**Product:** small tracked climbing robot with a manipulator arm and a raised camera

**Who and why**
- Police and army bomb squads must look at, grip and carry off suspect objects from a safe distance, indoors and out.

**Access and transport**
- Passes a 710 mm doorway with at least 30 mm free on each side.
- Stows in a vehicle bay 1,150 mm long, 650 mm wide and 750 mm high.
- Mass 75 kg at most; two people lift it in and out.

**Driving**
- Climbs stairs of 180 mm rise and 280 mm going.
- Climbs ramps to 60° where the surface has edges to bite on.
- Reaches 0.7 m/s on the flat.
- Survives rolling off a 150 mm kerb.

**Handling and seeing**
- Lifts 6.8 kg at full reach on level ground; reach at least 1 m.
- Grips objects up to 140 mm wide.
- Main camera at least 950 mm above the floor, looking all round, by day and in the dark.
- Carries accessories on a MIL-STD-1913 rail, 21.2 mm wide, on the arm.

**Power and safety**
- 48 V, like the squads' other equipment.
- Two hours' mixed work on a charge.
- Stops, and holds itself and its load on a slope, when the stop button is pressed or the radio link is lost.

**Environment**
- Rain, mud and dust; hosed down after a job.

**Business**
- 100 a year.
- Unit cost €60,000 at most.
- Tooling €30,000 at most for the whole product.
- We are a short-run precision machine shop, with two fitters for assembly.

The designer's answer:

**A base that is long on the ramp and short in the van**

The 60° ramp settles the running gear. I estimate the centre of gravity 200 mm up with the arm stowed. On the ramp the weight then falls 200 × tan 60° = 346 mm toward the lower end. Axles 610 mm apart give only 305 mm of support, so wheels or short tracks at that spacing topple. A fixed track with 1,000 mm between its end axes just fits the 1,150 mm bay, but to climb a 180 mm stair its ends must rise by about 125 mm. At 45° that takes 125 mm off the support at each end and leaves 375 mm against the 346, too little once the arm moves.

So I use four track pods that swing about their large wheels. The pivots are 610 mm apart and each idler sits 320 mm from its pivot. Laid flat, the pods put the end axes 1,230 mm apart; turned up, they leave the handles and gripper to set the length. Stair nosings lie 333 mm apart. Each flat run is 310 mm long, and the curves at its ends cover the rest.

My piece weights add up to about 84 kg, so I size for that and not for 75. On the ramp the weight pulls 84 × 9.81 × sin 60° = 714 N, and the lower pair of tracks takes about 78% of it. At a belt radius of 118 mm each lower track needs 33 N m, against 42 rated. At 65 rpm the same radius gives 0.8 m/s.

Lifting the robot on its noses costs 84 × 9.81 / 4 × 0.32 = 66 N m per swing drive if the load is shared evenly, and perhaps 100 when it isn't. The drive gives 67 rated and 176 peak, so it lifts briefly and then its brake holds.

A fall on the noses would go straight into that gear. Each pod therefore hangs on a slip clutch: 2 faces × 0.35 × 9 springs × 510 N × 65 mm = 209 N m, above the drive's peak. The tube that carries the angle magnet is fixed to the pod, so the reading stays true after a slip.

Track motors in the hull would need a second shaft through each swing axis. I put each one inside its sprocket instead, and pay with a slip ring at every corner.

**Twelve joints, one build**

Swing, track, turret, shoulder, elbow and mast make twelve powered joints. Planetary gearheads with solid centres would leave the cables outside, where an endlessly turning pod winds them up. I choose hollow strain wave reducers in three sizes, each with a frameless 48 V motor, a spring-applied brake and a ring-shaped driver board in a turned housing. The cost aim favours this too: two fitters learn one joint, and hubs and housings come off the same lathe set-ups.

These drives set the hull's width. A swing drive with its slip ring reaches 129 mm inward from the side plate's outer face, and its leads need about 15 mm more. Two of them face each other, so 296 mm is close to the least. Pods and hub plugs bring the robot to 584 mm.

**Arm and camera, folded side by side**

The turret stands 45 mm ahead of the front axle. The upper arm folds rearward and the forearm comes forward again. The mast folds forward beside them from a tower at the rear. A camera on the arm alone would lose sight of the gripper's surroundings, so the forearm camera is only the second view.

From shoulder to mid-jaw the arm reaches 489 + 642 = 1,131 mm. The payload asks 6.8 × 9.81 × 1.131 = 75 N m of the shoulder, and the arm's own weight about 55 more: 130 against 134 rated. The elbow needs about 58 of its 67. At its rated 67 N m the turret can swing the loaded arm out sideways only on slopes up to about 30°. The wrist's 5 N m holds the payload 75 mm off its axis.

The gripper's 28 N m, shared by two fingers at 171 mm, presses 82 N on each side. Holding 6.8 kg by friction then needs a coefficient of 0.41, hence rubber pads. Wet or muddy pads may not give that, and the load may be a bomb, so the operator sets the squeeze, from gentle for things that crush up to the drive's peak of 56 N m. The gripper's driver limits the motor's current to that setting, then closes the brake, which keeps the squeeze: at the peak, 164 N on each side needs only 0.20. Gear teeth and brake have to be tested at that load.

The mast needs under 20 N m of its 40. Pan turns about the upright mast, so its 1.5 N m works mainly against friction. Tilt has 1 N m for a camera of about 0.5 kg, 20 mm off balance: 0.1 N m. A motor to lengthen the mast would cost money for a setting made once per job, so a clamp closed with a key holds its 122 mm of travel.

**What 100 a year allows**

Casting dies for the plates and housings would use up the tooling money. The hull's sides and deck are 9.5 mm 6061 plate, milled to a 2.5 mm skin between ribs, with 7 mm corner radii for the cutter. Housings, hubs and shafts are turned, with the seats of reducer and stator bored in one chucking. Flat covers and the belly pan are laser-cut 5052; the pan is bent twice at each end, and the screw heads underneath lie flush because it is also the skid. The yoke, camera case and arm-root cover are printed in PA12, and the camera's bearing seats are reamed afterwards. Gripper gears are hobbed steel, hardened at the teeth.

The tooling goes where machining can't: a mould for the rubber track, pressed over aramid cords, and a die for the eight-sided forearm. The upper arm is stock tube, 66.7 × 3.2 mm. Guides and idlers are acetal, on which the track slides without grease.

I buy reducers, motors, brakes, slip rings, bearings, cameras, radio, computer and packs.

**Cables, stopping and water**

Two 48 V, 8.4 Ah packs hold 806 Wh, which allows a mean of 400 W for two hours. Cables run from driver to driver through the hollow joints. One 12 V line passes the stop button and a switch that opens when the radio link fails. It alone feeds the gate drivers and holds the brakes off, so losing it stops every drive. A track brake holds 1 N m × 80 = 80 N m, against the 33 needed. O-rings, sealant and grommets close the joints, and the hull breathes through a membrane vent, so that cooling doesn't suck water past the seals.

**Building and mending**

The belly pan is fitted out first. Each side plate gets its drives and pods on the bench, then both go into the pan. The finished deck drops on, followed by arm and mast. Later the pan comes off as a tray and gives access to the swing and turret drivers. The gripper leaves by four screws. For a new track, the cover comes off, the idler goes back 12 mm and the wheel comes away with the track.

**Check against the brief**

- **Doorway:** met, 63 mm free on each side.
- **Bay:** met, about 1,010 × 584 × 645 mm with the pods up.
- **Mass:** missed, about 84 kg against 75. That puts 42 kg on each of the two people who lift it, instead of 37.5. The eight reducers that swing and drive the pods weigh 13.5 kg of that, the price of driving every pod separately. At least 9 kg must go: the twelve reducers' steel housings, 16.5 kg together, must give way to aluminium ones round steel gear rings, at a saving and price to be worked out with the maker. The milled and turned parts and the belly pan must give up the rest between them.
- **Stairs:** the geometry fits; climbing is to be tested.
- **60° ramp:** torque met, 33 N m of 42, if the track's own drag takes no more than the 9 left; drag and grip to be tested.
- **Speed:** met, 0.8 m/s.
- **Kerb:** to be tested. The clutches don't soften a fall on the wheels, so the shock on the bearings of the swing and track reducers has to be worked out first.
- **Payload:** the sums leave only 3% in hand at the shoulder, and the arm must get lighter if that drive overheats; to be tested hot, and with wet and muddy pads at the harder squeeze.
- **Reach:** met, 1,131 mm.
- **Grip width:** the jaws open to 159 mm at the pads' narrowest point, but then slant 32° outward; whether they hold wide round objects is to be tested.
- **Camera:** met. The zoom lens stands at 1,080 mm with the mast drawn out and 958 mm with it in; pan is endless, and a thermal camera covers the dark.
- **Rail and 48 V:** met, with a 21.2 mm MIL-STD-1913 rail on the forearm and two 48 V packs.
- **Two hours:** to be tested, once the mean draw of mixed work is reckoned up against the 400 W.
- **Stop and hold:** met on paper for the twelve joints. Besides the tracks, the shoulder's brake holds 320 N m against 130, and the others 160 against at most 130 × sin 60° = 113, at the turret. The brakes in the wrist and gripper motors are to be tested.
- **Rain, mud and hosing:** to be tested, also with wet clutch linings, which need a friction of 0.17 to carry 100 N m.
- **Unit cost and tooling:** not costed. The shared joint, milled plates, hand-set mast and short tooling list serve them, but both must be priced against €60,000 and €30,000.

Two weak spots remain. The swinging pods pass the stowed camera by less than 7 mm and the elbow by about 4.5 mm, to be checked on the first machine. The forearm camera's cable loops outside, where it can snag; it needs clips along the forearm, which aren't in the model yet.

I haven't yet put the weight saving into the model that follows. That, the costing and the open tests, above all of the squeeze, hold up its release.

design.py (build123d, millimetres) builds the pieces and their assembly, and ends with product, the parts list, where each made piece names the folder of its shop programs. Its other words: bodies: what moves as one, the first standing still; joins: how the copies of a body hold; joints: a tree, each at 0 in the pose drawn; stops: copies that meet at the end of a range; couples: gears, screws, belts and cables; rolls: how it runs on the floor; cables: drawn only; order: each copy with the way it comes from, and how far; show: about six seconds of the product at work; along: threaded on before the wire is fixed; yearly: how many are made in a year; spec: the ratings, loads, sizes and flows of such a product; drives: what moves each axis; tools: tool points with their payload; tolerances: datums, sizes and fits that matter, by piece. Part 1 of 5:

FILE: design.py
"""Tracked bomb-squad robot with four swinging track pods, a five-drive arm and a folding camera mast."""

import functools
import math
from collections import namedtuple
from contextlib import contextmanager
from types import SimpleNamespace

from build123d import *


# ---------------------------------------------------------------- general
EDGE = 0.3  # broken edge of turned pieces
LEAD_IN = 0.5  # chamfer at the mouth of a seat
FIT = 0.05  # comes off a spigot or shaft that slides into its seat
PRESS, SHAFT_PRESS = 0.02, 0.011  # interference of a bearing's outer ring in aluminium (N7), and of its inner ring on a shaft (m5)
GLUE_GAP = 0.04
DOWEL_SLIP = 0.03  # dowels are pressed into one piece; the other's holes are reamed so much larger
JIG_POSITION = 0.04  # the zone that a bushed jig keeps a dowel's hole in
TUBE_FIT = 0.2  # comes off a spigot in the raw bore of a tube
PRINT_FIT = 0.4  # added to a printed seat
PLATE = 9.5  # milled plates
SHEET = 2.28
THIN_SHEET = 1.9
THICK_SHEET = 4.76
BLIND_M4 = 6.8  # a thread that leaves a plate's underside closed
SKIN = 2.5  # what a pocket leaves standing
POCKET_R = 7
CLEARANCE = {2.5: 2.9, 3: 3.4, 4: 4.5, 5: 5.5, 6: 6.6, 8: 9}
PITCH = {2.5: 0.45, 3: 0.5, 4: 0.7, 5: 0.8, 6: 1, 8: 1.25}
COUNTERBORE = {3: 6.5, 4: 8, 5: 10, 6: 11}
CAP_HEAD = {2.5: (4.5, 2.5, 2), 3: (5.5, 3, 2.5), 4: (7, 4, 3), 5: (8.5, 5, 4), 6: (10, 6, 5), 8: (13, 8, 6)}  # ISO 4762: across, high, key
BUTTON_HEAD = {3: (5.7, 1.65, 2), 4: (7.6, 2.2, 2.5), 5: (9.5, 2.75, 3), 6: (10.5, 3.3, 4), 8: (14, 4.4, 5)}  # ISO 7380
SUNK_HEAD = {3: (6.72, 1.86, 2), 4: (8.96, 2.48, 2.5)}  # ISO 10642
TAPPING_D, TAPPING_L, TAPPING_PILOT = 3.5, 16, 2.8
GROMMET_HOLE, GROMMET_BORE, BARB = 10, 7, 0.6
KEY_W, KEY_L, KEY_FROM, KEYWAY_TO = 3, 18, 5.5, 6.4  # DIN 6885, for a shaft of 10
GLAND_THREAD = 12  # M12 x 1.5
UP, DOWN = (0, 0, 1), (0, 0, -1)
ON_FACE, UNDER_FACE = (Align.CENTER, Align.CENTER, Align.MIN), (Align.CENTER, Align.CENTER, Align.MAX)

Bearing = namedtuple("Bearing", "name bore od width inner")
IDLER_BEARING = Bearing("6001", 12, 28, 8, 17.1)
WRIST_BEARING = Bearing("6805", 25, 37, 7, 28.8)
PAN_BEARING = Bearing("6804", 20, 32, 7, 23.8)
TILT_BEARING = Bearing("6802", 15, 24, 5, 17.9)
CIRCLIP_T, CIRCLIP_GROOVE_W = 1.2, 1.3
CIRCLIP_GROOVE = {20: 19, 25: 23.9}  # DIN 471

# ---------------------------------------------------------------- joint drives
# Each is measured along its axis from the seat of the reducer's flange; the output looks toward +z.
Motor = namedtuple("Motor", "od stack length gap_d bore torque per_amp stator_grams rotor_grams")
MOTOR_70 = Motor(70, 10, 20, 51, 40, 0.75, 0.12, 195, 72)
MOTOR_85 = Motor(85, 13, 24, 63, 51, 1.4, 0.3, 336, 120)
TRACK_MOTOR = MOTOR_70._replace(per_amp=0.08)  # wound for 5200 rpm
Reducer = namedtuple("Reducer", "size od flange pcd screw body depth out_z in_z bore shaft out_d out_pcd out_n out_screw in_d in_pcd in_screw grams")
SIZE_20 = Reducer(20, 95, 8, 84, 3, 74, 25.5, 19, -31.5, 21, 26, 62, 46, 8, 4, 34, 27.5, 3, (938, 276, 120))
SIZE_25 = Reducer(25, 115, 9, 102, 4, 90, 27.5, 21, -33.5, 29, 35, 76, 57, 12, 4, 42, 35.5, 3, (1428, 420, 200))
SIZE_32 = Reducer(32, 147, 11, 132, 5, 115, 32.5, 25, -39.5, 36, 44, 97, 72, 12, 5, 54, 45, 4, (3200, 900, 300))
Brake = namedtuple("Brake", "name length standoff torque grams")
SLIM_BRAKE, TWIN_BRAKE = Brake("Brake", 14, 15, 1, 135), Brake("Twin brake", 19, 20, 2, 185)
MOTOR_OF, BRAKE_OF = {20: MOTOR_70, 25: MOTOR_70, 32: MOTOR_85}, {20: SLIM_BRAKE, 25: SLIM_BRAKE, 32: TWIN_BRAKE}
LINK_T = {20: PLATE, 25: PLATE, 32: 12.5}  # the plate between the reducer's flange and the motor housing
ROTOR_LEAD = {20: 0.5, 25: 6.5, 32: 7.5}  # from the input's end to the rotor
FLANGE_SCREW_L = {20: 25, 25: 25, 32: 30}
OUTPUT_GRIP = {4: 4, 5: 9}  # metal under the heads of the output's screws
OUTPUT_SCREW_L, OUTPUT_THREAD = {4: 10, 5: 16}, {4: 7.5, 5: 8.5}
FLANGE_SCREWS, INPUT_SCREWS = 12, 3
PILOT = 2.5  # depth of the recess that centres a link on an output
MAGNET_OVERHANG, WINDING_RIM, HALL_ROOM = 2, 2, 3
HOUSING_FLANGE, HOUSING_WALL, HOUSING_WEB = 8, 2.5, 4
TAIL_OD, TAIL_BORE, WEB_HOLE = 75, 70, 26
LEAD_HOLE, LEAD_HOLE_R = 7, 30  # the motor's leads pass the web here
MOTOR_LEAD_AT, SUPPLY_AT, BRAKE_LEAD_AT = 60, 180, 300  # degrees; the driver board has a notch at each
HUB_FLANGE, HUB_PILOT, HUB_BORE, HUB_TAIL, HUB_FLATS = 3, 2.5, 16, 21, 19
BRAKE_OD, BRAKE_EAR, BRAKE_DISC_Z = 48, 2.5, 3
STANDOFF_PCD, STANDOFF_SHORT, STANDOFF_STUD, BOARD_SPACER = 56, 10, 6, 15
BOARD_T, BOARD_HOLE = 1.6, 3.2
DRIVER_D, DRIVER_BORE, DRIVER_NOTCH = 68, 16, 6.5
SOCKET_R, SOCKET_BEFORE_NOTCH = 22, 35  # a power socket faces each notch
BRAKE_SOCKET_R, BRAKE_SOCKET_AT = 29.3, 270
MAGNET_RING_T, OUTPUT_RING_OD, RING_GAP, SENSOR_R = 5, 22, 1, 14.2  # 45 to 100 mT at the angle sensor
WIRE_TUBE_OD, WIRE_TUBE_ID, WIRE_TUBE_HEAD, WIRE_TUBE_SEAT = 14, 11.5, 16.5, 6.5
CAP_T, CAP_SKIRT, CAP_SKIRT_ID, O_RING_BORE, O_RING_CORD = 3, 5, 64, 67, 1.5
CAP_DOME, CAP_DOME_H, CAP_DOME_WALL = 47, 5.5, 1.5  # room for the cable to turn into the wire tube
SLIP_RING_D, SLIP_RING_L, SLIP_RING_FLANGE, SLIP_RING_PCD = 22, 33, 44, 35
FLAT_RING_D, FLAT_RING_L, FLAT_RING_GRIP = 66, 24, 21  # the turret's slip ring
CAP_LEAD_HOLE_R = 27  # the driver's leads pass the cap here, to the slip ring
AIR_GROOVE_W, AIR_GROOVE_DEPTH, AIR_HOLE, AIR_HOLE_R = 8, 1, 3.4, 13  # the hull breathes through the turret's drive, to the column's vent

# ---------------------------------------------------------------- pods
# A pod is measured from its swing output: x toward the nose, z outward.
PIVOT_X, AXLE_Z = 305, 135
FRONT_POD_ANGLE = 6.5
NOSE_X = 320
WHEEL_R, NOSE_R = 116, 37  # the track's inner face
SIDE_LAP = 2  # plates and wheel disc end this far inside that face
TAPER = math.degrees(math.asin((WHEEL_R - NOSE_R) / NOSE_X))
BELT_T, TOOTH_R, TRACK_TEETH, SPROCKET_TEETH = 4, 5, 56, 36
CLEAT_H, CLEAT_BASE, CLEAT_TIP = AXLE_Z - WHEEL_R - BELT_T, 15, 9
HORN_H, HORN_BASE, HORN_TIP, HORN_WAY = 14, (9, 17), (5, 13), 19  # a guide horn on each tooth: along and across the track, and its way in the wheels
CORD_T, CORD_W, CORD_NOSE = 1.2, 90, 1.2  # the cords are wound on ribs of the mould, which leave a fine groove between the teeth
TRACK_W, TRACK_MID = 96, 60.5
POD_FACE = 9  # every link is this thick over an output
POD_BACK = POD_FACE - PLATE
TRACK_SEAT = 92  # the track reducer's flange
POD_WIDTH = TRACK_SEAT + SIZE_20.out_z
FOOT_OD, FOOT_T, FOOT_PCD, FOOT_SCREWS, FOOT_RECESS = 118, 4, 107, 6, 1
POD_RIM, POD_SPOKE, POD_NECK, POD_SPINE, POD_HUB_R, POD_BOSS_R = 4, 8, 60, 32, 83, 9
NOSE_RELIEF_X, NOSE_RELIEF = NOSE_X - 2, 4  # on the plate's back, where a rear pod swings past the stowed elbow
# A slip clutch saves the swing's reducer in a fall: 2 faces x 0.35 x 9 x 510 N x 65 mm = 210 N m
CLUTCH_PILOT, CLUTCH_FLOOR, CLUTCH_WEB_D, CLUTCH_WEB, CLUTCH_OD, CLUTCH_RIM_T, CLUTCH_PLAY = 96, 4, 113, 0.5, 143, 3.5, 0.5
LINING_ID, LINING_OD, LINING_T = 118, 142, 1
CLUTCH_RING_ID, CLUTCH_RING_OD, CLUTCH_RING_T, CLUTCH_EAR_R, CLUTCH_PCD, CLUTCH_SCREWS = 117, 146, 6.35, 6.5, 152, 9
CLUTCH_PIN, CLUTCH_PIN_L, CLUTCH_THREAD_L, SPRING_OD, ACCESS_HOLE, WIRE_BOSS_D = 6, 20, 9.5, 12.5, 9.5, 24
CLUTCH_PIN_HOLE = 6.3  # the shoulder screws slide in the pod plate
CLUTCH_RIM = POD_BACK - LINING_T
CLUTCH_RING = CLUTCH_RIM - CLUTCH_RIM_T - LINING_T
SPRING_FITTED = CLUTCH_RING + CLUTCH_PIN_L - POD_FACE  # 5, from 6 when free
SPROCKET_BAND, SPROCKET_BORE, SPROCKET_LIP_D, SPROCKET_RIB_D, SPROCKET_WALL, SPROCKET_FLANK = 16, 216, 206, 198, 2.3, 3
GROOVE_PLAY = 0.4
RIM_SCREWS, RIM_PCD = 12, 215
DISC_RIM_T, DISC_T, DISC_BOSS_D = 3, 3.6, 70
DISC_FACE = 5
HUB_RING_OD, HUB_RING_ID, HUB_RING_T, HUB_RING_PCD = 148, 96, 6, 126
HUB_CAP_LIP, HUB_CAP_LIP_T, HUB_CAP_WALL, HUB_CAP_ROOM, HUB_CAP_PCD, HUB_CAP_SCREWS = 104, 1.5, 1.6, 64, 76, 6
HUB_PLUG_D, HUB_PLUG_SEAT, HUB_PLUG_T = 44, 34, 1
GUIDE_AT, GUIDE_L, GUIDE_T, GUIDE_SCREW_PITCH = 167, 218, 15.88, 68  # along the track's run
GUIDE_RAMP, GUIDE_RAMP_DROP, GUIDE_HEEL, GUIDE_LANE, GUIDE_LANE_DEPTH, GUIDE_BAR = 22, 6, 14, 20, 10, 10
GUIDE_R = WHEEL_R - TOOTH_R - 0.3 - GUIDE_T / 2
GUIDE_SCREW_Z = 1  # toward the track from the guide's middle
POST_X, POST_D, POST_SINK, POST_FLAT, JACK_L = 205, 15.875, 1.5, 6.2, 80
COVER_POST_X, COVER_POST_D = 135, 12.7
FORK_BACK, FORK_BRIDGE, FORK_H, FORK_CHEEK, FORK_SINK = 50, 14, 20, 10, 1.5
FORK_SLACK, FORK_TAKE_UP = 12, 6  # back to let the track on; forward to take up 1 % of its length
FORK_SCREWS = [NOSE_X - 43, NOSE_X - 13]
IDLER_D, IDLER_W, IDLER_BAND, IDLER_WAIST, IDLER_SPACER = 2 * (NOSE_R - TOOTH_R), 78, 16, 34, 2
IDLER_PLAY, IDLER_RIB, IDLER_BORE, IDLER_SLEEVE_D, IDLER_AXLE_L = 0.2, 5, 17, 15.875, 100
IDLER_SLEEVE_L, IDLER_SLEEVE_BORE = IDLER_W - 2 * IDLER_BEARING.width, IDLER_BEARING.bore + 0.2
FORK_L = IDLER_W + IDLER_PLAY + 2 * (IDLER_SPACER + FORK_CHEEK)

# ---------------------------------------------------------------- hull
HULL_X, HULL_Y = 410, 148  # inside the end walls; over the side plates
FLOOR_Z, DECK_UNDER = 76, 194
DECK_Z = DECK_UNDER + PLATE
HULL_BEVEL, PAN_T, PAN_BEND_R, SIDE_RIM = 30, 3.42, 4, 12
SEAM_Y = HULL_Y - PLATE / 2
DECK_SCREWS_X = [-395, -340, -110, 0, 110, 340, 395]
FLOOR_SCREWS_X = [-360, -240, -120, 0, 120, 240, 360]
END_SCREWS_Z, DECK_END_SCREWS_Y = [122, 172], [-70, 70]
SIDE_POCKETS = [(-241, -123), (-118, -2.5), (2.5, 118), (123, 241), (368, 398), (-398, -368)]
HATCH_X, HATCH_L, HATCH_W, HATCH_R, LID_LAP, LID_SCREW_OUT = 48, 286, 236, 10, 18, 13
GASKET_W, GASKET_T, GASKET_REBATE = 8, 3, 2  # the lid lands on the deck, and squeezes the foam by a third
DECK_POCKETS = [(-398, -268, 62, 134), (-398, -268, -134, -62), (-262, -114, 50, 134), (-262, -114, -134, -50), (-286, -114, -44, 44),
                (212, 398, -134, -90), (240, 398, -30, 50), (240, 398, 56, 134)]
BOX_X, BOX_L, BOX_H, BOX_BOSS, BOX_CORNER = -186, 128, 59, 11, 8.5
BOX_SCREWS = [(x, y) for x in (-58.5, 58.5) for y in (-126, 0, 126)]
COMPUTER, COMPUTER_SCREWS = (96, 150, 36), [(x, y) for x in (-40, 40) for y in (-65, 65)]
COMPUTER_HOLE, COMPUTER_HOLE_Y = 24, 108
DECK_GLANDS = [(224, -14), (224, 22), (224, 58)]
STOP_AT, STOP_HOLE, MASTER_AT, MASTER_HOLE = (376, 20), 16.2, (376, 95), 12.2
CHARGE_AT, CHARGE_HOLE, CHARGE_L = (376, -112), 16.2, 22
STRAP_X, STRAP_Y, STRAP_SPAN = 90, -60, 130
HANDLE_SPAN, HANDLE_CLEAR, HANDLE_Z, HANDLE_PLATE = 235, 50, 130, (259, 30)  # for two gloved hands
FRONT_CAMERA_AT, FRONT_CAMERA_THREAD = (100, 168), 20
REAR_BRACKET_AT, REAR_BRACKET_H, REAR_BRACKET_W, REAR_BRACKET_FOOT, REAR_BEND_R = (343, -60), 146, 44, 38, 6
REAR_CAMERA, REAR_CAMERA_Z, REAR_CAMERA_SPAN = (20, 40, 76), 106, 56
REAR_FOOT_SCREWS = [(29, -12), (29, 12)]
PACK, PACK_X, PACK_Y = (200, 100, 75), 80, 58
PACK_LOOP_X, PACK_LOOP = 30, (20, 84, 13)
CRADLE_L, CRADLE_W, CRADLE_H, CRADLE_FLOOR, CRADLE_WALL = 2 * (HULL_Y - PLATE) - 1, 28, 15, 3, 12
CRADLE_SCREWS_Y, FLOOR_RIB_X = [-128, -45, 45, 128], -156  # the cradles and a rib brace the belly from side to side
PACK_POST_D, PACK_PAD_T, PACK_PAD_FITTED, PACK_STRAP = 12.7, 6, 4, (30, 190)
POWER_BOARD, POWER_BOARD_X = (100, 170), -92
POWER_BOARD_HOLES = [(x, y) for x in (-45, 45) for y in (-80, 0, 80)]
POWER_SOCKETS = {"front left": (-32, -68), "front right": (-32, 68), "rear left": (30, -68), "rear right": (30, 68), "turret": (-34, 50), "mast": (34, -50),
                 "bus": (-36, -44), "left minus": (0, -68), "right minus": (0, 68), "logic": (-42, 14), "coil": (-42, -14), "computer": (0, 50), "data": (0, 40),
                 "resistor": (-40, 30), "stop button": (42, 14), "master switch": (42, 30), "radio": (42, -16), "rear camera": (32, 48), "charge": (42, -34)}
CONTACTOR_AT, RESISTOR_AT, FUSE_AT, FLOOR_UNIT_SPAN = (-195, -55), (-195, 55), (-72, 108), 56  # the fuse lies under the lid
RESISTOR = (46, 68, 24)

# ---------------------------------------------------------------- arm
TURRET_X, SHOULDER_Z = -350, 378
COLUMN_R, COLUMN_H, COLUMN_BORE, COLUMN_FLAT, COLUMN_LID_T = 41, 68, 66, 41.5, 3.04
COLUMN_SCREWS = [(x, z) for x in (-29, 29) for z in (18, 56)]
COLUMN_DOWELS = [(-29, 37), (29, 37)]
COLUMN_LID_SCREWS = [(-33, 33), (33, 33), (0, -37)]
COLUMN_CABLE_Y = -24
VENT_Z, VENT_D, VENT_SEAT, VENT_SEAT_Y = 34, 25, 26, -38.5
SHOULDER_SEAT_Y = COLUMN_FLAT + LINK_T[32]
NECK_W, NECK_FOOT = 76, 6
ARM_ANGLE, ARM_L, TUBE_DROP, ELBOW_DROP = 13, 488, 59, 37  # the tube and the elbow lie below the line through the shoulder
ARM_TUBE_D, ARM_TUBE_WALL = 66.675, 3.175
TONGUE_L, TONGUE_COLLAR, ARM_SPIGOT, ARM_SPIGOT_BORE, ARM_CABLE_AT = 40, 5, 36, 46, 17.5
TONGUE_SCREWS = [(along, across) for along in (10, 30) for across in (-19, 19)]  # from the tongue's end
TONGUE_DOWELS, TONGUE_DOWEL, TONGUE_DOWEL_L = [(20, -26), (20, 26)], 6, 20
ROOT_TONGUE, ELBOW_TONGUE, ROOT_R = 76, 60, 52  # from each axis to its tongue's end
ARM_TUBE_FROM = ROOT_TONGUE + TONGUE_L + TONGUE_COLLAR
ARM_TUBE_L = ARM_L - ELBOW_TONGUE - TONGUE_L - TONGUE_COLLAR - ARM_TUBE_FROM
ARM_TUBE_SCREWS = [45, 135, 225, 315]
ROOT_COVER_H, ROOT_COVER_SCREWS = 26, [(-43.5, -12), (32, -32), (46, 60)]
# The forearm is measured along its own axis from the elbow.
FOREARM_ANGLE, FOREARM_RISE, FOREARM_AF, FOREARM_WALL, FOREARM_BACK, FOREARM_FRONT = 3.7, 5, 70, 3, -55, 334
FOREARM_SPIGOT = FOREARM_AF - 2 * FOREARM_WALL - TUBE_FIT
FOREARM_FLANGE = 74  # covers the corners of the bore, with a land for sealant
SADDLE_T, SADDLE_R, SADDLE_BOLT, SADDLE_DOWEL, FOREARM_HOLE = 13, 41, 44, 18, 22
BULKHEAD_T, BULKHEAD_HOLE, BULKHEAD_HOLE_AT = 16, 18, 18
NECK_D, NECK_END, NECK_BORE, NECK_GROMMET_Z = 60, -106, 54, -72
CAN_D, CAN_FROM, CAN_TO = 66, -94, -170
BRIDGE_D, BRIDGE_PCD, TAIL_STANDOFF = 57, 42, 60
BRIDGE_SOCKETS = {"inlet": (21, -6.5), "signals": (21.5, 6.5), "first motor": (13, 0), "second motor": (-12, -6), "cameras": (-13, 10),
                  "first brake": (-4, -22), "second brake": (-4, 22)}
RAIL_FROM, RAIL_L, RAIL_W, RAIL_H, RAIL_SCREWS = -30, 356, 21.2, 8, [-14, 66, 146, 226, 306]  # MIL-STD-1913
RAIL_SINK = 3.3
STRIP_FROM, STRIP_L, STRIP_W, STRIP_DROP, STRIP_SCREWS = 60, 246, 12, 7, [72, 183, 294]
ARM_CAMERA_Z, ARM_CAMERA_D, ARM_CAMERA_L, ARM_CAMERA_TILT = 306, 52, 60, 12
CLAMP_L, CLAMP_H, STAND_H, STAND_L, STAND_W, STAND_SPAN = 54, 18, 20, 38, 12, 26
CAMERA_SOCKET, CAMERA_SOCKET_L = 12, 8  # M12 plug
WRIST_D, WRIST_FRONT, WRIST_SPIGOT_L, WRIST_BACK, WRIST_TAIL_D = 66, 346, 26, 228, 48
WRIST_SCREW_Z, WRIST_SCREWS = 320, [45, 135, 225, 315]
WRIST_REAR_BEARING, WRIST_RING_Z, WRIST_RING = 294, 254, (20, 42, 24)  # slip ring: bore, outside, length
WRIST_SHAFT_BORE, WRIST_SHAFT_END, WRIST_PLATE_T = 13.5, 232, 8
WRIST_HEAD_D, WRIST_HEAD_FROM, WRIST_HEAD_TO, WRIST_DOWEL_AT = 44, WRIST_FRONT + 1.5, 358, (-15, 0)  # the spigot that takes a tool
WRIST_CUP_D, CUP_SCREW_Z, CUP_SCREWS = 60, 353, [45, 135, 225, 315]
WRIST_LEAD_Z, WRIST_WIRE_Z, WRIST_PLATE_SCREWS = 246, 284.5, [60, 180, 300]
WRIST_ROLL = 38
GearMotor = namedtuple("GearMotor", "d length shaft keyed shaft_l boss boss_h pcd screws screw deep")
WRIST_MOTOR = GearMotor(36, 140, 10, True, 25, 22, 2.5, 28, 4, 3, 7)
GRIP_MOTOR = GearMotor(46, 50, 10, True, 29, 24, 2, 34, 4, 4, 7)
HEAD_MOTOR = GearMotor(25, 52, 6, False, 13, 11, 1.5, 17, 2, 2.5, 5)
HEAD_MOTOR_FLAT = 2.5  # from its shaft's axis

# ---------------------------------------------------------------- gripper
# x runs along the forearm from the elbow, z toward the motor's cap.
PALM_BACK, PALM_FRONT, PALM_W, PALM_TOP, PALM_SPLIT, CASE_FLOOR, CASE_UNDER = 366, 495, 92, 15, -8.2, -29, -32
GRIP_MODULE, PINION_TEETH, SECTOR_TEETH, FINGER_TEETH, GEAR_W, BACKLASH = 1.25, 18, 89, 30, 8, 0.1
GRIP_MOTOR_X, GRIP_FLOOR_T, GRIP_POCKET = 407, 5, 50
GEAR_HUB_D, GEAR_HUB_H, GEAR_COVER_T, GEAR_COVER_HOLE = 30, 3, 1.21, 43
PINION_BUSH_OD, PINION_BUSH_L, PINION_BOSS_D, PINION_BOSS_UNDER = 12, 6, 18, -35
GRIP_MOTOR_FACE, CASE_TOP = PALM_SPLIT + GRIP_FLOOR_T, PALM_SPLIT - GEAR_COVER_T
PINION_BUSH_TOP = GRIP_MOTOR_FACE - KEY_FROM - KEY_L - 0.4
FINGER_Y = GRIP_MODULE * FINGER_TEETH / 2
SECTOR_CENTRES = GRIP_MODULE * (PINION_TEETH + SECTOR_TEETH) / 2
MESH_ANGLE = math.degrees(math.asin(FINGER_Y / SECTOR_CENTRES))
FINGER_X = GRIP_MOTOR_X + SECTOR_CENTRES * math.cos(math.radians(MESH_ANGLE))
FINGER_SWING, SECTOR_HALF = 32, 22
SECTOR_TURN = 180 + MESH_ANGLE - 4 * 360 / SECTOR_TEETH  # shut, its fourth tooth points at the pinion
OPEN_STOP_AT, OPEN_STOP_R, OPEN_STOP_TOP = 45, 5, -19
FINGER_GEAR_TURN = 90 / FINGER_TEETH  # a quarter pitch: one gear, turned round, meshes with its twin
FINGER_T, FINGER_BOSS_R, FINGER_L, FINGER_W, KNUCKLE_X, KNUCKLE_Y = 14, 16.5, 197, 12, 92, 26
JAW_L, JAW_W, JAW_T, JAW_SCREW_SPAN = 52, 40, 3.04, 20
PAD_L, PAD_W, PAD_T, PAD_SPAN = 8, 36, 5, 44  # two rubber bars on each jaw: a pipe sits between them as in a vee
GEAR_UNDER = -FINGER_T / 2 - GEAR_HUB_H - GEAR_W
PIVOT_PIN, PIVOT_PIN_L, BUSH_OD, BUSH_L, BUSH_TOP = 8, 45, 12, 25, 3
PIVOT_PIN_SEAT, PIVOT_PIN_SLIP = PIVOT_PIN - PRESS, PIVOT_PIN + DOWEL_SLIP  # the palm grips the pins, and the gear case slides over them
FINGER_SCREWS, FINGER_DOWELS = [(-11, 0), (11, 0)], [(0, -11.5), (0, 11.5)]
CASE_SCREWS = [(386, -23), (386, 23), (432, -36)]
PALM_SCREWS = [(-13, 9.5), (13, 9.5), (-16, -2), (16, -2)]
SLEEVE_D, SLEEVE_BORE, SLEEVE_TOP, SLEEVE_PCD, GRIP_CAP_T, GRIP_CAP_SKIRT = 66, 62, 47, 56, 8, 8

# ---------------------------------------------------------------- mast and camera head
# The mast is measured along its own axis from the fold.
MAST_X, MAST_Y, MAST_Z, MAST_ANGLE, MAST_SEAT_Y = 292, -122, 286, 8.5, -82
MAST_UP = 90 - MAST_ANGLE
TOWER_W, TOWER_FOOT_W, TOWER_TOP, TOWER_D, TOWER_GAP = 84, 100, 147, 42, 52
TOWER_SCREWS = [(x, y) for x in (-38, 38) for y in (10, 32)]
RADIO, RADIO_Y, RADIO_SCREWS = (52, 50, 22), 112, [(-18, 112), (18, 112)]
TOWER_COVER_SCREWS = [(x, y) for x in (-36.5, 36.5) for y in (TOWER_GAP + 10, TOWER_TOP - 5.5)]
RADIO_GROMMET_Y, WHIP_Y, WHIP_L, WHIP_D, STUB_Y = 74, 128, 226, 10, 108
ROOT_D, ROOT_POCKET, ROOT_FLAT, ROOT_NECK, ROOT_SPIGOT_L, ROOT_SPIGOT_BORE = 66, 56, 36, 40, 36, 20
ROOT_MID, ROOT_DRAIN = MAST_SEAT_Y - SIZE_20.out_z - MAST_Y, 3.4
MAST_D, MAST_WALL, MAST_TOP = 38.1, 3, 476
INNER_D, INNER_WALL, INNER_FROM, INNER_TO = 31.75, 3.175, 296, 497
MAST_TRAVEL, MAST_STOP_Z, MAST_GROOVE_W, MAST_GROOVE_FLOOR = 122, 465, 4.2, 14
COLLAR_D, COLLAR_FROM, COLLAR_LUG, COLLAR_LUG_W, COLLAR_SLIT = 45, 455, 31, 20, 4
COLLAR_SCREW_Y, COLLAR_SCREWS_Z = 25, [465, 487]
COLLAR_BORE, CROSS_SLIT, CROSS_SLIT_TO = INNER_D + TUBE_FIT, 1.5, -6  # the raw inner tube slides in this bore
SPINDLE_SPIGOT_L, SPINDLE_BORE, SPINDLE_TOP, SPINDLE_FLAT = 24, 12.5, 549.5, 9
CONE_FROM, CONE_TO, CONE_SMALL, CONE_LARGE, CONE_PCD, CONE_SCREWS = 503, 540, 44, 70, 58, [60, 160, 200, 300]
CONE_DOWELS, CONE_DOWEL, CONE_DOWEL_L = [(0, -CONE_PCD / 2), (0, CONE_PCD / 2)], 3, 10  # they set the pan gears' distance
PAN_MODULE, PAN_TEETH, PAN_PINION_TEETH, PAN_GEAR_W, SHIM_T = 1, 30, 17, 6, 0.5
PAN_CENTRES = PAN_MODULE * (PAN_TEETH + PAN_PINION_TEETH) / 2
HEAD_PLATE_W, HEAD_D, HEAD_PLATE_T, HEAD_PLATE_ROOF = 110, 70, 14, 3.5
YOKE_FROM = CONE_TO + HEAD_PLATE_T
YOKE_W, YOKE_BEVEL, YOKE_TOP, YOKE_GAP, YOKE_ROOM = 128, 20, 728, 88, 607
YOKE_SCREWS = [(x, y) for x in (-48, 48) for y in (-27, 27)]
HEAD_BOARD_X = -22
TILT_Z, SCOOP_R = 706, 96
CASE_W, CASE_FRONT, CASE_BACK, CASE_BELOW, CASE_ABOVE, CASE_BEVEL = 86, 37, 42, 85, 54, 16  # stowed, its front stays clear of the swinging pod
ZOOM_WINDOW, ZOOM_Z, THERMAL_WINDOW, THERMAL_Z, WINDOW_T = 42, -34, 40, 28, 2
ZOOM, THERMAL, TILT_WALL_X = (38, 38, 70), (30, 26, 22), 29
CASE_BACK_SCREWS = [(x, z) for x in (-36, 36) for z in (-62, 47)]
PIVOT_FLANGE, PIVOT_FLANGE_T, PIVOT_PCD, PIVOT_BORE = 34, 3, 25, 9
YOKE_WAY = 13  # the leads pass here with their plugs
YOKE_COLLAR_D = 17.8  # reaches to the bearing's inner ring, and shuts the cable pivot's slot off from the weather
TILT_SEAT = TILT_BEARING.od + 0.03  # reamed after printing; the bearings are bonded in


# ================================================================ sketches and features that recur
def polar(r, angle):
    return r * math.cos(math.radians(angle)), r * math.sin(math.radians(angle))


def bolt_circle(count, pcd, start=0):
    return [polar(pcd / 2, start + 360 * k / count) for k in range(count)]


def turned_by(points, angle):
    c, s = polar(1, angle)
    return [(x * c - y * s, x * s + y * c) for x, y in points]


def level(z, points=((0, 0),)):
    return [(x, y, z) for x, y in points]


def half_section(*corners):
    """Half the section of a turned piece from (diameter, z) corners. Outer corners are broken by EDGE, or by a third number."""
    spots = [Vector(c[0] / 2, c[1]) for c in corners]
    sense = sum(a.cross(b).Z for a, b in zip(spots, spots[1:] + spots[:1]))
    points = []
    for k, (spot, corner) in enumerate(zip(spots, corners)):
        back, on = (spots[k - 1] - spot).normalized(), (spots[(k + 1) % len(spots)] - spot).normalized()
        square_outer = on.cross(back).Z * sense > 0 and abs(back.dot(on)) < 0.01 and spot.X > 0
        size = corner[2] if len(corner) > 2 else EDGE * square_outer
        points += [spot + back * size, spot + on * size] if size else [spot]
    return Face(Wire.make_polygon([(p.X, 0, p.Y) for p in points]))


def outline(*corners):
    """A face from (x, y) corners, anticlockwise; a third number rounds that corner."""
    spots, runs = [Vector(*c[:2]) for c in corners], []
    for k, (spot, corner) in enumerate(zip(spots, corners)):
        back, on = (spots[k - 1] - spot).normalized(), (spots[(k + 1) % len(spots)] - spot).normalized()
        radius, half = sum(corner[2:]), math.acos(back.dot(on)) / 2
        leg = radius / math.tan(half)
        runs.append((spot + back * leg, spot + (back + on).normalized() * (radius / math.sin(half) - radius), spot + on * leg))
    edges = []
    for (start, middle, end), following in zip(runs, runs[1:] + runs[:1]):
        edges += [Edge.make_three_point_arc(start, middle, end)] if (end - start).length > 1e-6 else []
        edges += [Edge.make_line(end, following[0])] if (following[0] - end).length > 1e-6 else []
    return Face(Wire(edges))


def disc(r, x=0, y=0):
    return Pos(x, y) * Face(Wire.make_circle(r))


def panel(x0, x1, y0, y1, r):
    return outline((x0, y0, r), (x1, y0, r), (x1, y1, r), (x0, y1, r))


def wrap(*circles):
    """The face that a cord encloses round (x, y, radius) circles, given anticlockwise."""
    pairs = list(zip(circles, circles[1:] + circles[:1]))
    normals = [math.degrees(math.atan2(b[1] - a[1], b[0] - a[0]) - math.acos((a[2] - b[2]) / math.dist(a[:2], b[:2]))) for a, b in pairs]
    on = lambda c, angle: Vector(c[0], c[1]) + Vector(*polar(c[2], angle))
    edges = []
    for k, (a, b) in enumerate(pairs):
        start, sweep = normals[k - 1], (normals[k] - normals[k - 1]) % 360
        edges += [Edge.make_three_point_arc(on(a, start), on(a, start + sweep / 2), on(a, start + sweep)), Edge.make_line(on(a, normals[k]), on(b, normals[k]))]
    return Face(Wire(edges))


def gear_outline(module, teeth):
    """Involute teeth of 20 degrees, the first on +x."""
    pitch_r, pressure = module * teeth / 2, math.radians(20)
    base, root, tip = pitch_r * math.cos(pressure), pitch_r - 1.25 * module, pitch_r + module
    involute = lambda angle: math.tan(angle) - angle
    half = lambda r: math.degrees((math.pi * module - BACKLASH) / (4 * pitch_r) + involute(pressure) - involute(math.acos(min(base / r, 1))))
    radii = [max(base, root), (max(base, root) + tip) / 2, tip]
    edges = []
    for middle in (360 * k / teeth for k in range(teeth)):
        for side in (-1, 1):
            flank = [polar(r, middle + side * half(r)) for r in radii]
            edges += [Edge.make_three_point_arc(*flank)] + ([Edge.make_line(polar(root, middle + side * half(root)), flank[0])] if root < base else [])
        edges.append(Edge.make_three_point_arc(*(polar(tip, middle + side * half(tip)) for side in (-1, 0, 1))))
        edges.append(Edge.make_three_point_arc(*(polar(root, middle + a) for a in (half(root), 180 / teeth, 360 / teeth - half(root)))))
    return Face(Wire(edges))


def slab(face, z0, z1, mode=Mode.ADD):
    """Extrudes a face that lies on XY from z0 to z1."""
    extrude(Pos(0, 0, z0) * face, amount=z1 - z0, dir=UP, mode=mode)


def holes(d, depth, points, along=DOWN, lead_in=0):
    with Locations(*[Plane(point, z_dir=along) for point in points]):
        Cylinder(d / 2, depth, align=ON_FACE, mode=Mode.SUBTRACT)
        if lead_in:
            Cone(d / 2 + lead_in, d / 2, lead_in, align=ON_FACE, mode=Mode.SUBTRACT)


def sunk_holes(screw, depth, points, along=DOWN):
    holes(CLEARANCE[screw], depth, points, along, lead_in=(SUNK_HEAD[screw][0] - CLEARANCE[screw]) / 2)


def radial_holes(d, depth, r, z, angles):
    for angle in angles:
        holes(d, depth, [(*polar(r, angle), z)], (*polar(-1, angle), 0))


def pressed(b):
    """The sizes of a bearing's shaft and seat, where its ring is pressed on or in."""
    return b._replace(bore=b.bore + SHAFT_PRESS, od=b.od - PRESS)


def bonded(b):
    """The same, where its ring slides in and is held by a retaining compound."""
    return b._replace(bore=b.bore - GLUE_GAP, od=b.od + GLUE_GAP)


def flange_seat(unit, z=0, centres=((0, 0),)):
    """Bore and screw holes of a plate that a reducer's flange is drawn down on."""
    for x, y in centres:
        holes(unit.body, LINK_T[unit.size], [(x, y, z)], lead_in=LEAD_IN)
        holes(CLEARANCE[unit.screw], LINK_T[unit.size], [(x + u, y + v, z) for u, v in bolt_circle(FLANGE_SCREWS, unit.pcd)])


def wire_tube_seat(top):
    holes(WIRE_TUBE_OD, top, level(0), UP)
    holes(WIRE_TUBE_HEAD + 0.5, top - WIRE_TUBE_SEAT, level(top))


def output_seat(unit, top, start=0):
    """Pilot, screw holes and wire tube seat of a link that lies on a reducer's output at z = 0."""
    screws = bolt_circle(unit.out_n, unit.out_pcd, start)
    holes(unit.out_d, PILOT, level(-PILOT), UP, LEAD_IN)
    holes(unit.shaft + 3, 2, level(0), UP)
    wire_tube_seat(top)
    holes(CLEARANCE[unit.out_screw], top, level(top, screws))
    if top > OUTPUT_GRIP[unit.out_screw]:
        holes(COUNTERBORE[unit.out_screw], top - OUTPUT_GRIP[unit.out_screw], level(top, screws))


def gear_motor_seat(motor, z, depth, at=(0, 0), start=45):
    """Centring bore and screw holes for a gear motor whose face lies at z, shaft down."""
    holes(motor.boss + 0.1, depth, level(z, [at]))
    holes(CLEARANCE[motor.screw], depth, [(at[0] + x, at[1] + y, z) for x, y in bolt_circle(motor.screws, motor.pcd, start)])


@functools.cache
def levels(unit):
    """Where the parts of a joint drive lie along its axis."""
    motor, kit = MOTOR_OF[unit.size], BRAKE_OF[unit.size]
    rotor = unit.in_z - ROTOR_LEAD[unit.size]
    stack_end = rotor - MAGNET_OVERHANG - motor.stack
    web = stack_end - (motor.length - motor.stack) / 2 - HALL_ROOM
    brake = web - HOUSING_WEB
    board = brake - BRAKE_EAR - kit.standoff
    return SimpleNamespace(rotor=rotor, stack_end=stack_end, web=web, brake=brake, grommet=brake - kit.length / 2 - 2, board=board,
                           hub_end=brake - BRAKE_DISC_Z - 5, output_ring=board - BOARD_T - RING_GAP, cap=board - BOARD_T - STANDOFF_SHORT)


# ================================================================ joint drives
def housing_inside(unit, front, back):
    """Corners of a motor housing's inside, from its back end to its front."""
    motor, z = MOTOR_OF[unit.size], levels(unit)
    seat, windings = motor.od + GLUE_GAP, motor.od - 2 * WINDING_RIM + 1.5
    return [(TAIL_BORE, back, LEAD_IN), (TAIL_BORE, z.brake), (WEB_HOLE, z.brake), (WEB_HOLE, z.web), (windings, z.web), (windings, z.stack_end),
            (seat, z.stack_end), (seat, -unit.depth - 1, LEAD_IN), (unit.body, -unit.depth - 1), (unit.body, front, LEAD_IN)]


def housing_holes(unit, front):
    z = levels(unit)
    holes(unit.screw, HOUSING_FLANGE, level(front, bolt_circle(FLANGE_SCREWS, unit.pcd)))
    holes(3, HOUSING_WEB, level(z.web, bolt_circle(3, STANDOFF_PCD)))
    holes(LEAD_HOLE, HOUSING_WEB, [(*polar(LEAD_HOLE_R, MOTOR_LEAD_AT), z.web)])


def motor_housing(unit):
    z, front = levels(unit), -LINK_T[unit.size]
    sleeve, barrel, step = unit.body + 2 * HOUSING_WALL, MOTOR_OF[unit.size].od + 2 * HOUSING_WALL, -unit.depth - 1 - HOUSING_WALL
    waist = [(barrel, z.web - HOUSING_WALL), (TAIL_OD, z.web - HOUSING_WALL)] if barrel > TAIL_OD else []
    with BuildPart() as housing:
        revolve(half_section((unit.od, front), (unit.od, front - HOUSING_FLANGE), (sleeve, front - HOUSING_FLANGE), (sleeve, step), (barrel, step),
                             *waist, (TAIL_OD, z.cap), *housing_inside(unit, front, z.cap)))
        housing_holes(unit, front)
        radial_holes(GROMMET_HOLE, 2 * HOUSING_WALL, TAIL_OD / 2, z.grommet, [SUPPLY_AT])
    return housing.part


def make_swing_motor_housing():
    return motor_housing(SIZE_25)


def make_shoulder_motor_housing():
    return motor_housing(SIZE_32)


def make_mast_motor_housing():
    return motor_housing(SIZE_20)


def make_track_motor_housing():
    unit, foot = SIZE_20, POD_FACE - FOOT_RECESS - TRACK_SEAT
    barrel = unit.body + 2 * HOUSING_WALL - 1
    with BuildPart() as housing:
        revolve(half_section((unit.od, 0), (unit.od, -HOUSING_FLANGE, 0), (barrel, -HOUSING_FLANGE), (barrel, foot + FOOT_T), (FOOT_OD - FIT, foot + FOOT_T, 0),
                             (FOOT_OD - FIT, foot), *housing_inside(unit, 0, foot)))
        housing_holes(unit, 0)
        holes(CLEARANCE[4], FOOT_T, level(foot, bolt_circle(FOOT_SCREWS, FOOT_PCD, 30)), UP)
    return housing.part


def rotor_hub(unit):
    motor, z = MOTOR_OF[unit.size], levels(unit)
    collar, seat, rim = max(unit.in_d + 5, motor.bore + 4), motor.bore - GLUE_GAP, unit.in_z + HUB_PILOT
    seat_end, end = z.stack_end - MAGNET_OVERHANG, z.hub_end
    screws = bolt_circle(INPUT_SCREWS, unit.in_pcd)
    with BuildPart() as hub:
        revolve(half_section((collar, rim), (collar, z.rotor), (seat, z.rotor), (seat, seat_end), (HUB_TAIL, seat_end), (HUB_TAIL, end),
                             (HUB_BORE, end), (HUB_BORE, unit.in_z), (unit.in_d, unit.in_z), (unit.in_d, rim)))
        holes(CLEARANCE[unit.in_screw], HUB_FLANGE, level(unit.in_z, screws))
        holes(CAP_HEAD[unit.in_screw][0] + 0.5, unit.in_z - HUB_FLANGE - end, level(end, screws), UP)
        for side in (-1, 1):  # flats that drive the brake's disc
            slab(panel(-HUB_TAIL / 2, HUB_TAIL / 2, *sorted((side * HUB_FLATS / 2, side * HUB_TAIL)), 0), end, z.brake - 1, Mode.SUBTRACT)
    return hub.part


def make_swing_rotor_hub():
    return rotor_hub(SIZE_25)


def make_shoulder_rotor_hub():
    return rotor_hub(SIZE_32)


def make_track_rotor_hub():
    return rotor_hub(SIZE_20)


def wire_tube(unit):
    seat, end = unit.out_z + WIRE_TUBE_SEAT, levels(unit).output_ring - MAGNET_RING_T
    with BuildPart() as tube:
        revolve(half_section((WIRE_TUBE_HEAD, seat + 1.5), (WIRE_TUBE_HEAD, seat), (WIRE_TUBE_OD - GLUE_GAP, seat), (WIRE_TUBE_OD - GLUE_GAP, end),
                             (WIRE_TUBE_ID, end), (WIRE_TUBE_ID, seat + 1.5)))
    return tube.part


def make_swing_wire_tube():
    return wire_tube(SIZE_25)


def make_shoulder_wire_tube():
    return wire_tube(SIZE_32)


def make_mast_wire_tube():
    return wire_tube(SIZE_20)


def make_motor_cap():
    spigot, groove, room, roof = TAIL_BORE - FIT, TAIL_BORE - 1.6 * O_RING_CORD, CAP_DOME - 2 * CAP_DOME_WALL, CAP_DOME_H - CAP_DOME_WALL
    with BuildPart() as cap:
        revolve(half_section((0, CAP_DOME_H), (CAP_DOME, CAP_DOME_H, 1), (CAP_DOME, CAP_T), (TAIL_OD, CAP_T, LEAD_IN), (TAIL_OD, 0), (spigot, 0), (spigot, -1.5, 0), (groove, -1.5),
                             (groove, -3.5), (spigot, -3.5, 0), (spigot, -CAP_SKIRT), (CAP_SKIRT_ID, -CAP_SKIRT), (CAP_SKIRT_ID, 0), (room, 0), (room, roof), (0, roof)))
        sunk_holes(3, CAP_T, level(CAP_T, bolt_circle(3, STANDOFF_PCD)))
    return cap.part


def make_slip_ring_cap():
    with BuildPart() as cap:
        revolve(half_section((WIRE_TUBE_OD, CAP_T), (TAIL_OD, CAP_T, LEAD_IN), (TAIL_OD, 0), (TAIL_BORE - FIT, 0), (TAIL_BORE - FIT, -2),
                             (CAP_SKIRT_ID, -2), (CAP_SKIRT_ID, 0), (WIRE_TUBE_OD, 0)))
        sunk_holes(3, CAP_T, level(CAP_T, bolt_circle(3, STANDOFF_PCD)))
        holes(3, CAP_T, level(CAP_T, bolt_circle(3, SLIP_RING_PCD, 60) + bolt_circle(3, STANDOFF_PCD, 60)))  # for either kind of slip ring
        holes(LEAD_HOLE, CAP_T, [(0, CAP_LEAD_HOLE_R, CAP_T)])
        slab(wrap((0, CAP_LEAD_HOLE_R, AIR_GROOVE_W / 2), (0, TAIL_OD, AIR_GROOVE_W / 2)), CAP_T - AIR_GROOVE_DEPTH, CAP_T, Mode.SUBTRACT)  # air passes under the turret's slip ring
    return cap.part


def make_joint_driver_board():
    with BuildPart() as board:
        with BuildSketch():
            Circle(DRIVER_D / 2)
            Circle(DRIVER_BORE / 2, mode=Mode.SUBTRACT)
            with PolarLocations(DRIVER_D / 2, 3, SUPPLY_AT):  # the leads pass here
                Circle(DRIVER_NOTCH, mode=Mode.SUBTRACT)
        extrude(amount=BOARD_T)
        holes(BOARD_HOLE, BOARD_T, level(BOARD_T, bolt_circle(3, STANDOFF_PCD)))
    return board.part


BRIDGE_HOLES = [polar(BRIDGE_PCD / 2, angle) for angle in (70, 180, 290)]


def make_bridge_board():
    with BuildPart() as board:
        Cylinder(BRIDGE_D / 2, BOARD_T, align=ON_FACE)
        holes(BOARD_HOLE, BOARD_T, level(BOARD_T, BRIDGE_HOLES))
    return board.part


def make_power_board():
    with BuildPart() as board:
        Box(*POWER_BOARD, BOARD_T, align=ON_FACE)
        holes(BOARD_HOLE, BOARD_T, level(BOARD_T, POWER_BOARD_HOLES))
    return board.part


# ================================================================ pods
def teardrop(inset):
    """The track's inner face, moved inward."""
    return wrap((0, 0, WHEEL_R - inset), (NOSE_X, 0, NOSE_R - inset))


def on_run(along, r, side):
    """A point on a pod's straight run: so far along it, so far from the hub."""
    return turned_by([(along, side * r)], -side * TAPER)[0]


GUIDE_SCREWS = [on_run(GUIDE_AT + k * GUIDE_SCREW_PITCH, GUIDE_R + GUIDE_SCREW_Z, side) for side in (-1, 1) for k in (-1, 0, 1)]
POSTS = [(POST_X, 0), (COVER_POST_X, 0)]
CLUTCH_PINS, SWING_OUTPUT_SCREWS = bolt_circle(CLUTCH_SCREWS, CLUTCH_PCD), bolt_circle(SIZE_25.out_n, SIZE_25.out_pcd)


def make_pod_plate():
    with BuildPart() as plate:
        slab(teardrop(SIDE_LAP), POD_BACK, POD_FACE)
        with BuildSketch():  # windows between the spokes
            Circle(WHEEL_R - SIDE_LAP - POD_RIM)
            Circle(POD_HUB_R, mode=Mode.SUBTRACT)
            with PolarLocations(0, 3):
                Rectangle(2 * WHEEL_R, POD_SPOKE, mode=Mode.SUBTRACT)
            Rectangle(WHEEL_R, POD_NECK, align=(Align.MIN, Align.CENTER), mode=Mode.SUBTRACT)  # the wide spoke takes the track's pull and the swing's torque
            fillet(vertices(), POCKET_R)
        extrude(amount=PLATE, both=True, mode=Mode.SUBTRACT)
        with BuildSketch(Plane.XY.offset(POD_FACE)):  # pockets on both sides of the spine
            add(teardrop(SIDE_LAP + POD_RIM))
            Circle(WHEEL_R - SIDE_LAP + 1, mode=Mode.SUBTRACT)
            Rectangle(4 * NOSE_X, POD_SPINE, mode=Mode.SUBTRACT)
            with Locations((NOSE_RELIEF_X - POD_RIM, 0)):
                Rectangle(NOSE_X, NOSE_X, align=(Align.MIN, Align.CENTER), mode=Mode.SUBTRACT)
            with Locations(*GUIDE_SCREWS):
                Circle(POD_BOSS_R, mode=Mode.SUBTRACT)
            fillet(vertices(), POCKET_R)
        extrude(amount=-(PLATE - 2), mode=Mode.SUBTRACT)
        slab(panel(NOSE_RELIEF_X, NOSE_X + NOSE_R, -WHEEL_R, WHEEL_R, 0), POD_BACK, POD_BACK + NOSE_RELIEF, Mode.SUBTRACT)
        holes(FOOT_OD, FOOT_RECESS, level(POD_FACE))
        slab(disc(CLUTCH_WEB_D / 2 + CLUTCH_PLAY), POD_BACK, CLUTCH_WEB + CLUTCH_PLAY, Mode.SUBTRACT)
        slab(disc(CLUTCH_PILOT / 2), POD_BACK, 2, Mode.SUBTRACT)
        slab(disc(CLUTCH_PILOT / 2) - disc(WIRE_BOSS_D / 2), 2, CLUTCH_FLOOR + CLUTCH_PLAY, Mode.SUBTRACT)
        wire_tube_seat(POD_FACE)  # the angle sensor follows the pod, also when its clutch has slipped
        holes(ACCESS_HOLE, PLATE, level(POD_FACE, SWING_OUTPUT_SCREWS))
        holes(CLUTCH_PIN_HOLE, PLATE, level(POD_FACE, CLUTCH_PINS))
        holes(4, PLATE, level(POD_FACE, bolt_circle(FOOT_SCREWS, FOOT_PCD, 30)))
        holes(CLEARANCE[4], PLATE, level(POD_FACE, GUIDE_SCREWS))
        for post, d in zip(POSTS, (POST_D, COVER_POST_D)):
            holes(d + 2 * FIT, POST_SINK, level(POD_FACE, [post]))
        holes(CLEARANCE[5], PLATE, level(POD_FACE, POSTS))
        slab(panel(NOSE_X - FORK_BACK - FORK_SLACK - 5, NOSE_X + FORK_TAKE_UP + 18, -FORK_H / 2 - 0.1, FORK_H / 2 + 0.1, 5), POD_FACE - FORK_SINK, POD_FACE, Mode.SUBTRACT)
        with BuildSketch():
            with Locations(*[(x + (FORK_TAKE_UP - FORK_SLACK) / 2, 0) for x in FORK_SCREWS]):
                SlotCenterToCenter(FORK_SLACK + FORK_TAKE_UP, CLEARANCE[5])
        extrude(amount=PLATE, both=True, mode=Mode.SUBTRACT)
    return plate.part

def make_clutch_disc():
    """Lies on the swing's output. The pod turns on its pilot, and grips its rim between two linings"""
    unit, pilot, under = SIZE_25, CLUTCH_PILOT - FIT, CLUTCH_RIM - CLUTCH_RIM_T
    with BuildPart() as clutch:
        revolve(half_section((unit.shaft + 3, 0), (unit.shaft + 3, CLUTCH_FLOOR), (pilot, CLUTCH_FLOOR, LEAD_IN), (pilot, CLUTCH_WEB), (CLUTCH_WEB_D, CLUTCH_WEB), (CLUTCH_WEB_D, CLUTCH_RIM),
                             (CLUTCH_OD, CLUTCH_RIM), (CLUTCH_OD, under), (unit.body + 2, under), (unit.body + 2, -PILOT), (unit.out_d, -PILOT, LEAD_IN), (unit.out_d, 0)))
        sunk_holes(4, CLUTCH_FLOOR, level(CLUTCH_FLOOR, SWING_OUTPUT_SCREWS))
    return clutch.part


def make_clutch_ring():
    """Its top lies on z = 0"""
    with BuildPart() as clamp:
        with BuildSketch():
            Circle(CLUTCH_RING_OD / 2)
            with Locations(*CLUTCH_PINS):
                Circle(CLUTCH_EAR_R)
            fillet([v for v in vertices() if abs(math.hypot(v.X, v.Y) - CLUTCH_RING_OD / 2) < 0.01], POCKET_R)
            Circle(CLUTCH_RING_ID / 2, mode=Mode.SUBTRACT)
        extrude(amount=CLUTCH_RING_T, dir=DOWN)
        holes(5, CLUTCH_RING_T, level(0, CLUTCH_PINS))
    return clamp.part


def make_pod_cover():
    with BuildPart() as cover:
        with BuildSketch():
            add(teardrop(SIDE_LAP))
            Circle(WHEEL_R - SIDE_LAP + 2.5, mode=Mode.SUBTRACT)
            fillet(vertices().sort_by(Axis.X)[:2], 1.5)
        extrude(amount=THIN_SHEET)
        holes(CLEARANCE[4], THIN_SHEET, level(THIN_SHEET, GUIDE_SCREWS))
        holes(CLEARANCE[5], THIN_SHEET, level(THIN_SHEET, POSTS))
    return cover.part


GUIDE_W = POD_WIDTH - POD_FACE
GUIDE_RAIL = (GUIDE_W - 3 * GUIDE_LANE) / 4


def guide_blank():
    """The teeth slide on four rails on +z; the horns run in the middle lane, and mud falls through."""
    with BuildPart() as blank:
        Box(GUIDE_L, GUIDE_W, GUIDE_T)
        with Locations((0, 0, GUIDE_T / 2)), GridLocations(0, GUIDE_LANE + GUIDE_RAIL, 1, 3):
            Box(GUIDE_L, GUIDE_LANE, GUIDE_LANE_DEPTH, align=UNDER_FACE, mode=Mode.SUBTRACT)
        with BuildSketch():
            with GridLocations(GUIDE_SCREW_PITCH, GUIDE_LANE + GUIDE_RAIL, 2, 3):
                RectangleRounded(GUIDE_SCREW_PITCH - GUIDE_BAR, GUIDE_LANE, POCKET_R)
        extrude(amount=GUIDE_T, both=True, mode=Mode.SUBTRACT)
    return blank.part


def make_track_guide():
    """A skid, with a ramp at each end that takes up the teeth where a stone has pushed the track in."""
    nose, top = GUIDE_L / 2, GUIDE_T / 2
    half = [(nose - GUIDE_HEEL, -top), (nose, top - GUIDE_RAMP_DROP, 3), (nose - GUIDE_RAMP, top, 20)]
    with BuildPart() as guide:
        add(guide_blank())
        extrude(Plane.XZ * outline(*half, *[(-c[0], *c[1:]) for c in reversed(half)]), amount=GUIDE_W, both=True, mode=Mode.INTERSECT)
        for side in (-1, 1):
            holes(4, GUIDE_RAIL, [(k * GUIDE_SCREW_PITCH, side * GUIDE_W / 2, GUIDE_SCREW_Z) for k in (-1, 0, 1)], (0, -side, 0))
    return guide.part


def make_cover_post():
    foot = POD_FACE - POST_SINK
    with BuildPart() as post:
        revolve(half_section((0, foot), (COVER_POST_D, foot), (COVER_POST_D, POD_WIDTH), (0, POD_WIDTH)))
        holes(5, 13, level(POD_WIDTH))
        holes(5, 13, level(foot), UP)
    return post.part


def make_tension_post():
    foot = POD_FACE - POST_SINK
    with BuildPart() as post:
        revolve(half_section((0, foot), (POST_D, foot), (POST_D, POD_WIDTH), (0, POD_WIDTH)))
        holes(5, 13, level(POD_WIDTH))
        holes(5, 13, level(foot), UP)
        slab(panel(POST_FLAT, POST_D, -POST_D, POST_D, 0), foot, POD_WIDTH, Mode.SUBTRACT)  # seat of the lock nut
        holes(6, POST_D, [(-POST_D / 2, 0, TRACK_MID)], (1, 0, 0))
    return post.part


def make_idler_fork():
    """Drawn about the idler's axis, standing on its inner cheek."""
    bridge, reach = FORK_BRIDGE - FORK_BACK, IDLER_BEARING.bore
    with BuildPart() as fork:
        extrude(Plane.XZ * outline((-FORK_BACK, 0), (reach, 0), (reach, FORK_CHEEK), (bridge, FORK_CHEEK, POCKET_R), (bridge, FORK_L - FORK_CHEEK, POCKET_R),
                                   (reach, FORK_L - FORK_CHEEK), (reach, FORK_L), (-FORK_BACK, FORK_L, 3)), amount=FORK_H / 2, both=True)
        holes(IDLER_BEARING.bore, FORK_L, level(FORK_L))
        holes(5, 12, [(FORK_SCREWS[0] - NOSE_X, 0, 0)], UP)
        holes(5, FORK_CHEEK, [(FORK_SCREWS[1] - NOSE_X, 0, 0)], UP)
        holes(4, reach / 2 + 1, [(reach, 0, FORK_L - FORK_CHEEK / 2)], (-1, 0, 0))
    return fork.part


def make_idler_roller():
    """The horns run between two ribs."""
    end, seat, shoulder, relief, way = IDLER_W / 2, IDLER_BEARING.od - 0.08, IDLER_SLEEVE_L / 2, IDLER_BEARING.od - 4, HORN_WAY / 2
    half = [(IDLER_WAIST, way), (IDLER_D, way, 0), (IDLER_D, way + IDLER_RIB, 0), (IDLER_WAIST, way + IDLER_RIB), (IDLER_WAIST, end - IDLER_BAND), (IDLER_D, end - IDLER_BAND, 0),
            (IDLER_D, end, 1), (seat, end, LEAD_IN), (seat, shoulder), (relief, shoulder), (relief, shoulder - 1.5), (IDLER_BORE, shoulder - 1.5)]
    with BuildPart() as roller:
        revolve(half_section(*half, *[(c[0], -c[1], *c[2:]) for c in reversed(half)]))
    return roller.part


def make_idler_sleeve():
    """Lies between the bearings' inner rings"""
    bore, end = IDLER_SLEEVE_BORE, IDLER_SLEEVE_L / 2
    with BuildPart() as sleeve:
        revolve(half_section((bore, -end), (IDLER_SLEEVE_D, -end), (IDLER_SLEEVE_D, end), (bore, end)))
    return sleeve.part


SPROCKET_FROM, SPROCKET_TO = TRACK_MID - TRACK_W / 2 - POD_WIDTH, DISC_FACE - DISC_RIM_T  # from the track reducer's output


def make_sprocket():
    """The teeth lie in the grooves of two bands; the horns run in a channel between them."""
    inner_band, outer_band = SPROCKET_FROM + SPROCKET_BAND, SPROCKET_FROM + TRACK_W - SPROCKET_BAND
    way_from, way_to = (SPROCKET_FROM + (TRACK_W + side * HORN_WAY) / 2 for side in (-1, 1))
    waist, neck, floor = (bore + 2 * SPROCKET_WALL for bore in (SPROCKET_BORE, SPROCKET_LIP_D, SPROCKET_RIB_D))
    with BuildPart() as sprocket:
        revolve(half_section((2 * WHEEL_R, SPROCKET_FROM), (2 * WHEEL_R, inner_band, 0), (waist, inner_band), (waist, way_from, 0), (floor, way_from), (floor, way_to), (waist, way_to, 0),
                             (waist, way_to + SPROCKET_FLANK, 0), (neck, way_to + SPROCKET_FLANK), (neck, outer_band), (2 * WHEEL_R, outer_band, 0), (2 * WHEEL_R, SPROCKET_TO),
                             (SPROCKET_LIP_D, SPROCKET_TO), (SPROCKET_LIP_D, way_to + SPROCKET_FLANK), (SPROCKET_RIB_D, way_to + SPROCKET_FLANK),
                             (SPROCKET_RIB_D, way_from - SPROCKET_FLANK), (SPROCKET_BORE, way_from - SPROCKET_FLANK), (SPROCKET_BORE, SPROCKET_FROM)))
        holes(2 * (TOOTH_R + GROOVE_PLAY), SPROCKET_TO - SPROCKET_FROM, level(SPROCKET_TO, bolt_circle(SPROCKET_TEETH, 2 * WHEEL_R)))
        holes(4, 10, level(SPROCKET_TO, bolt_circle(RIM_SCREWS, RIM_PCD, 180 / SPROCKET_TEETH)))
    return sprocket.part
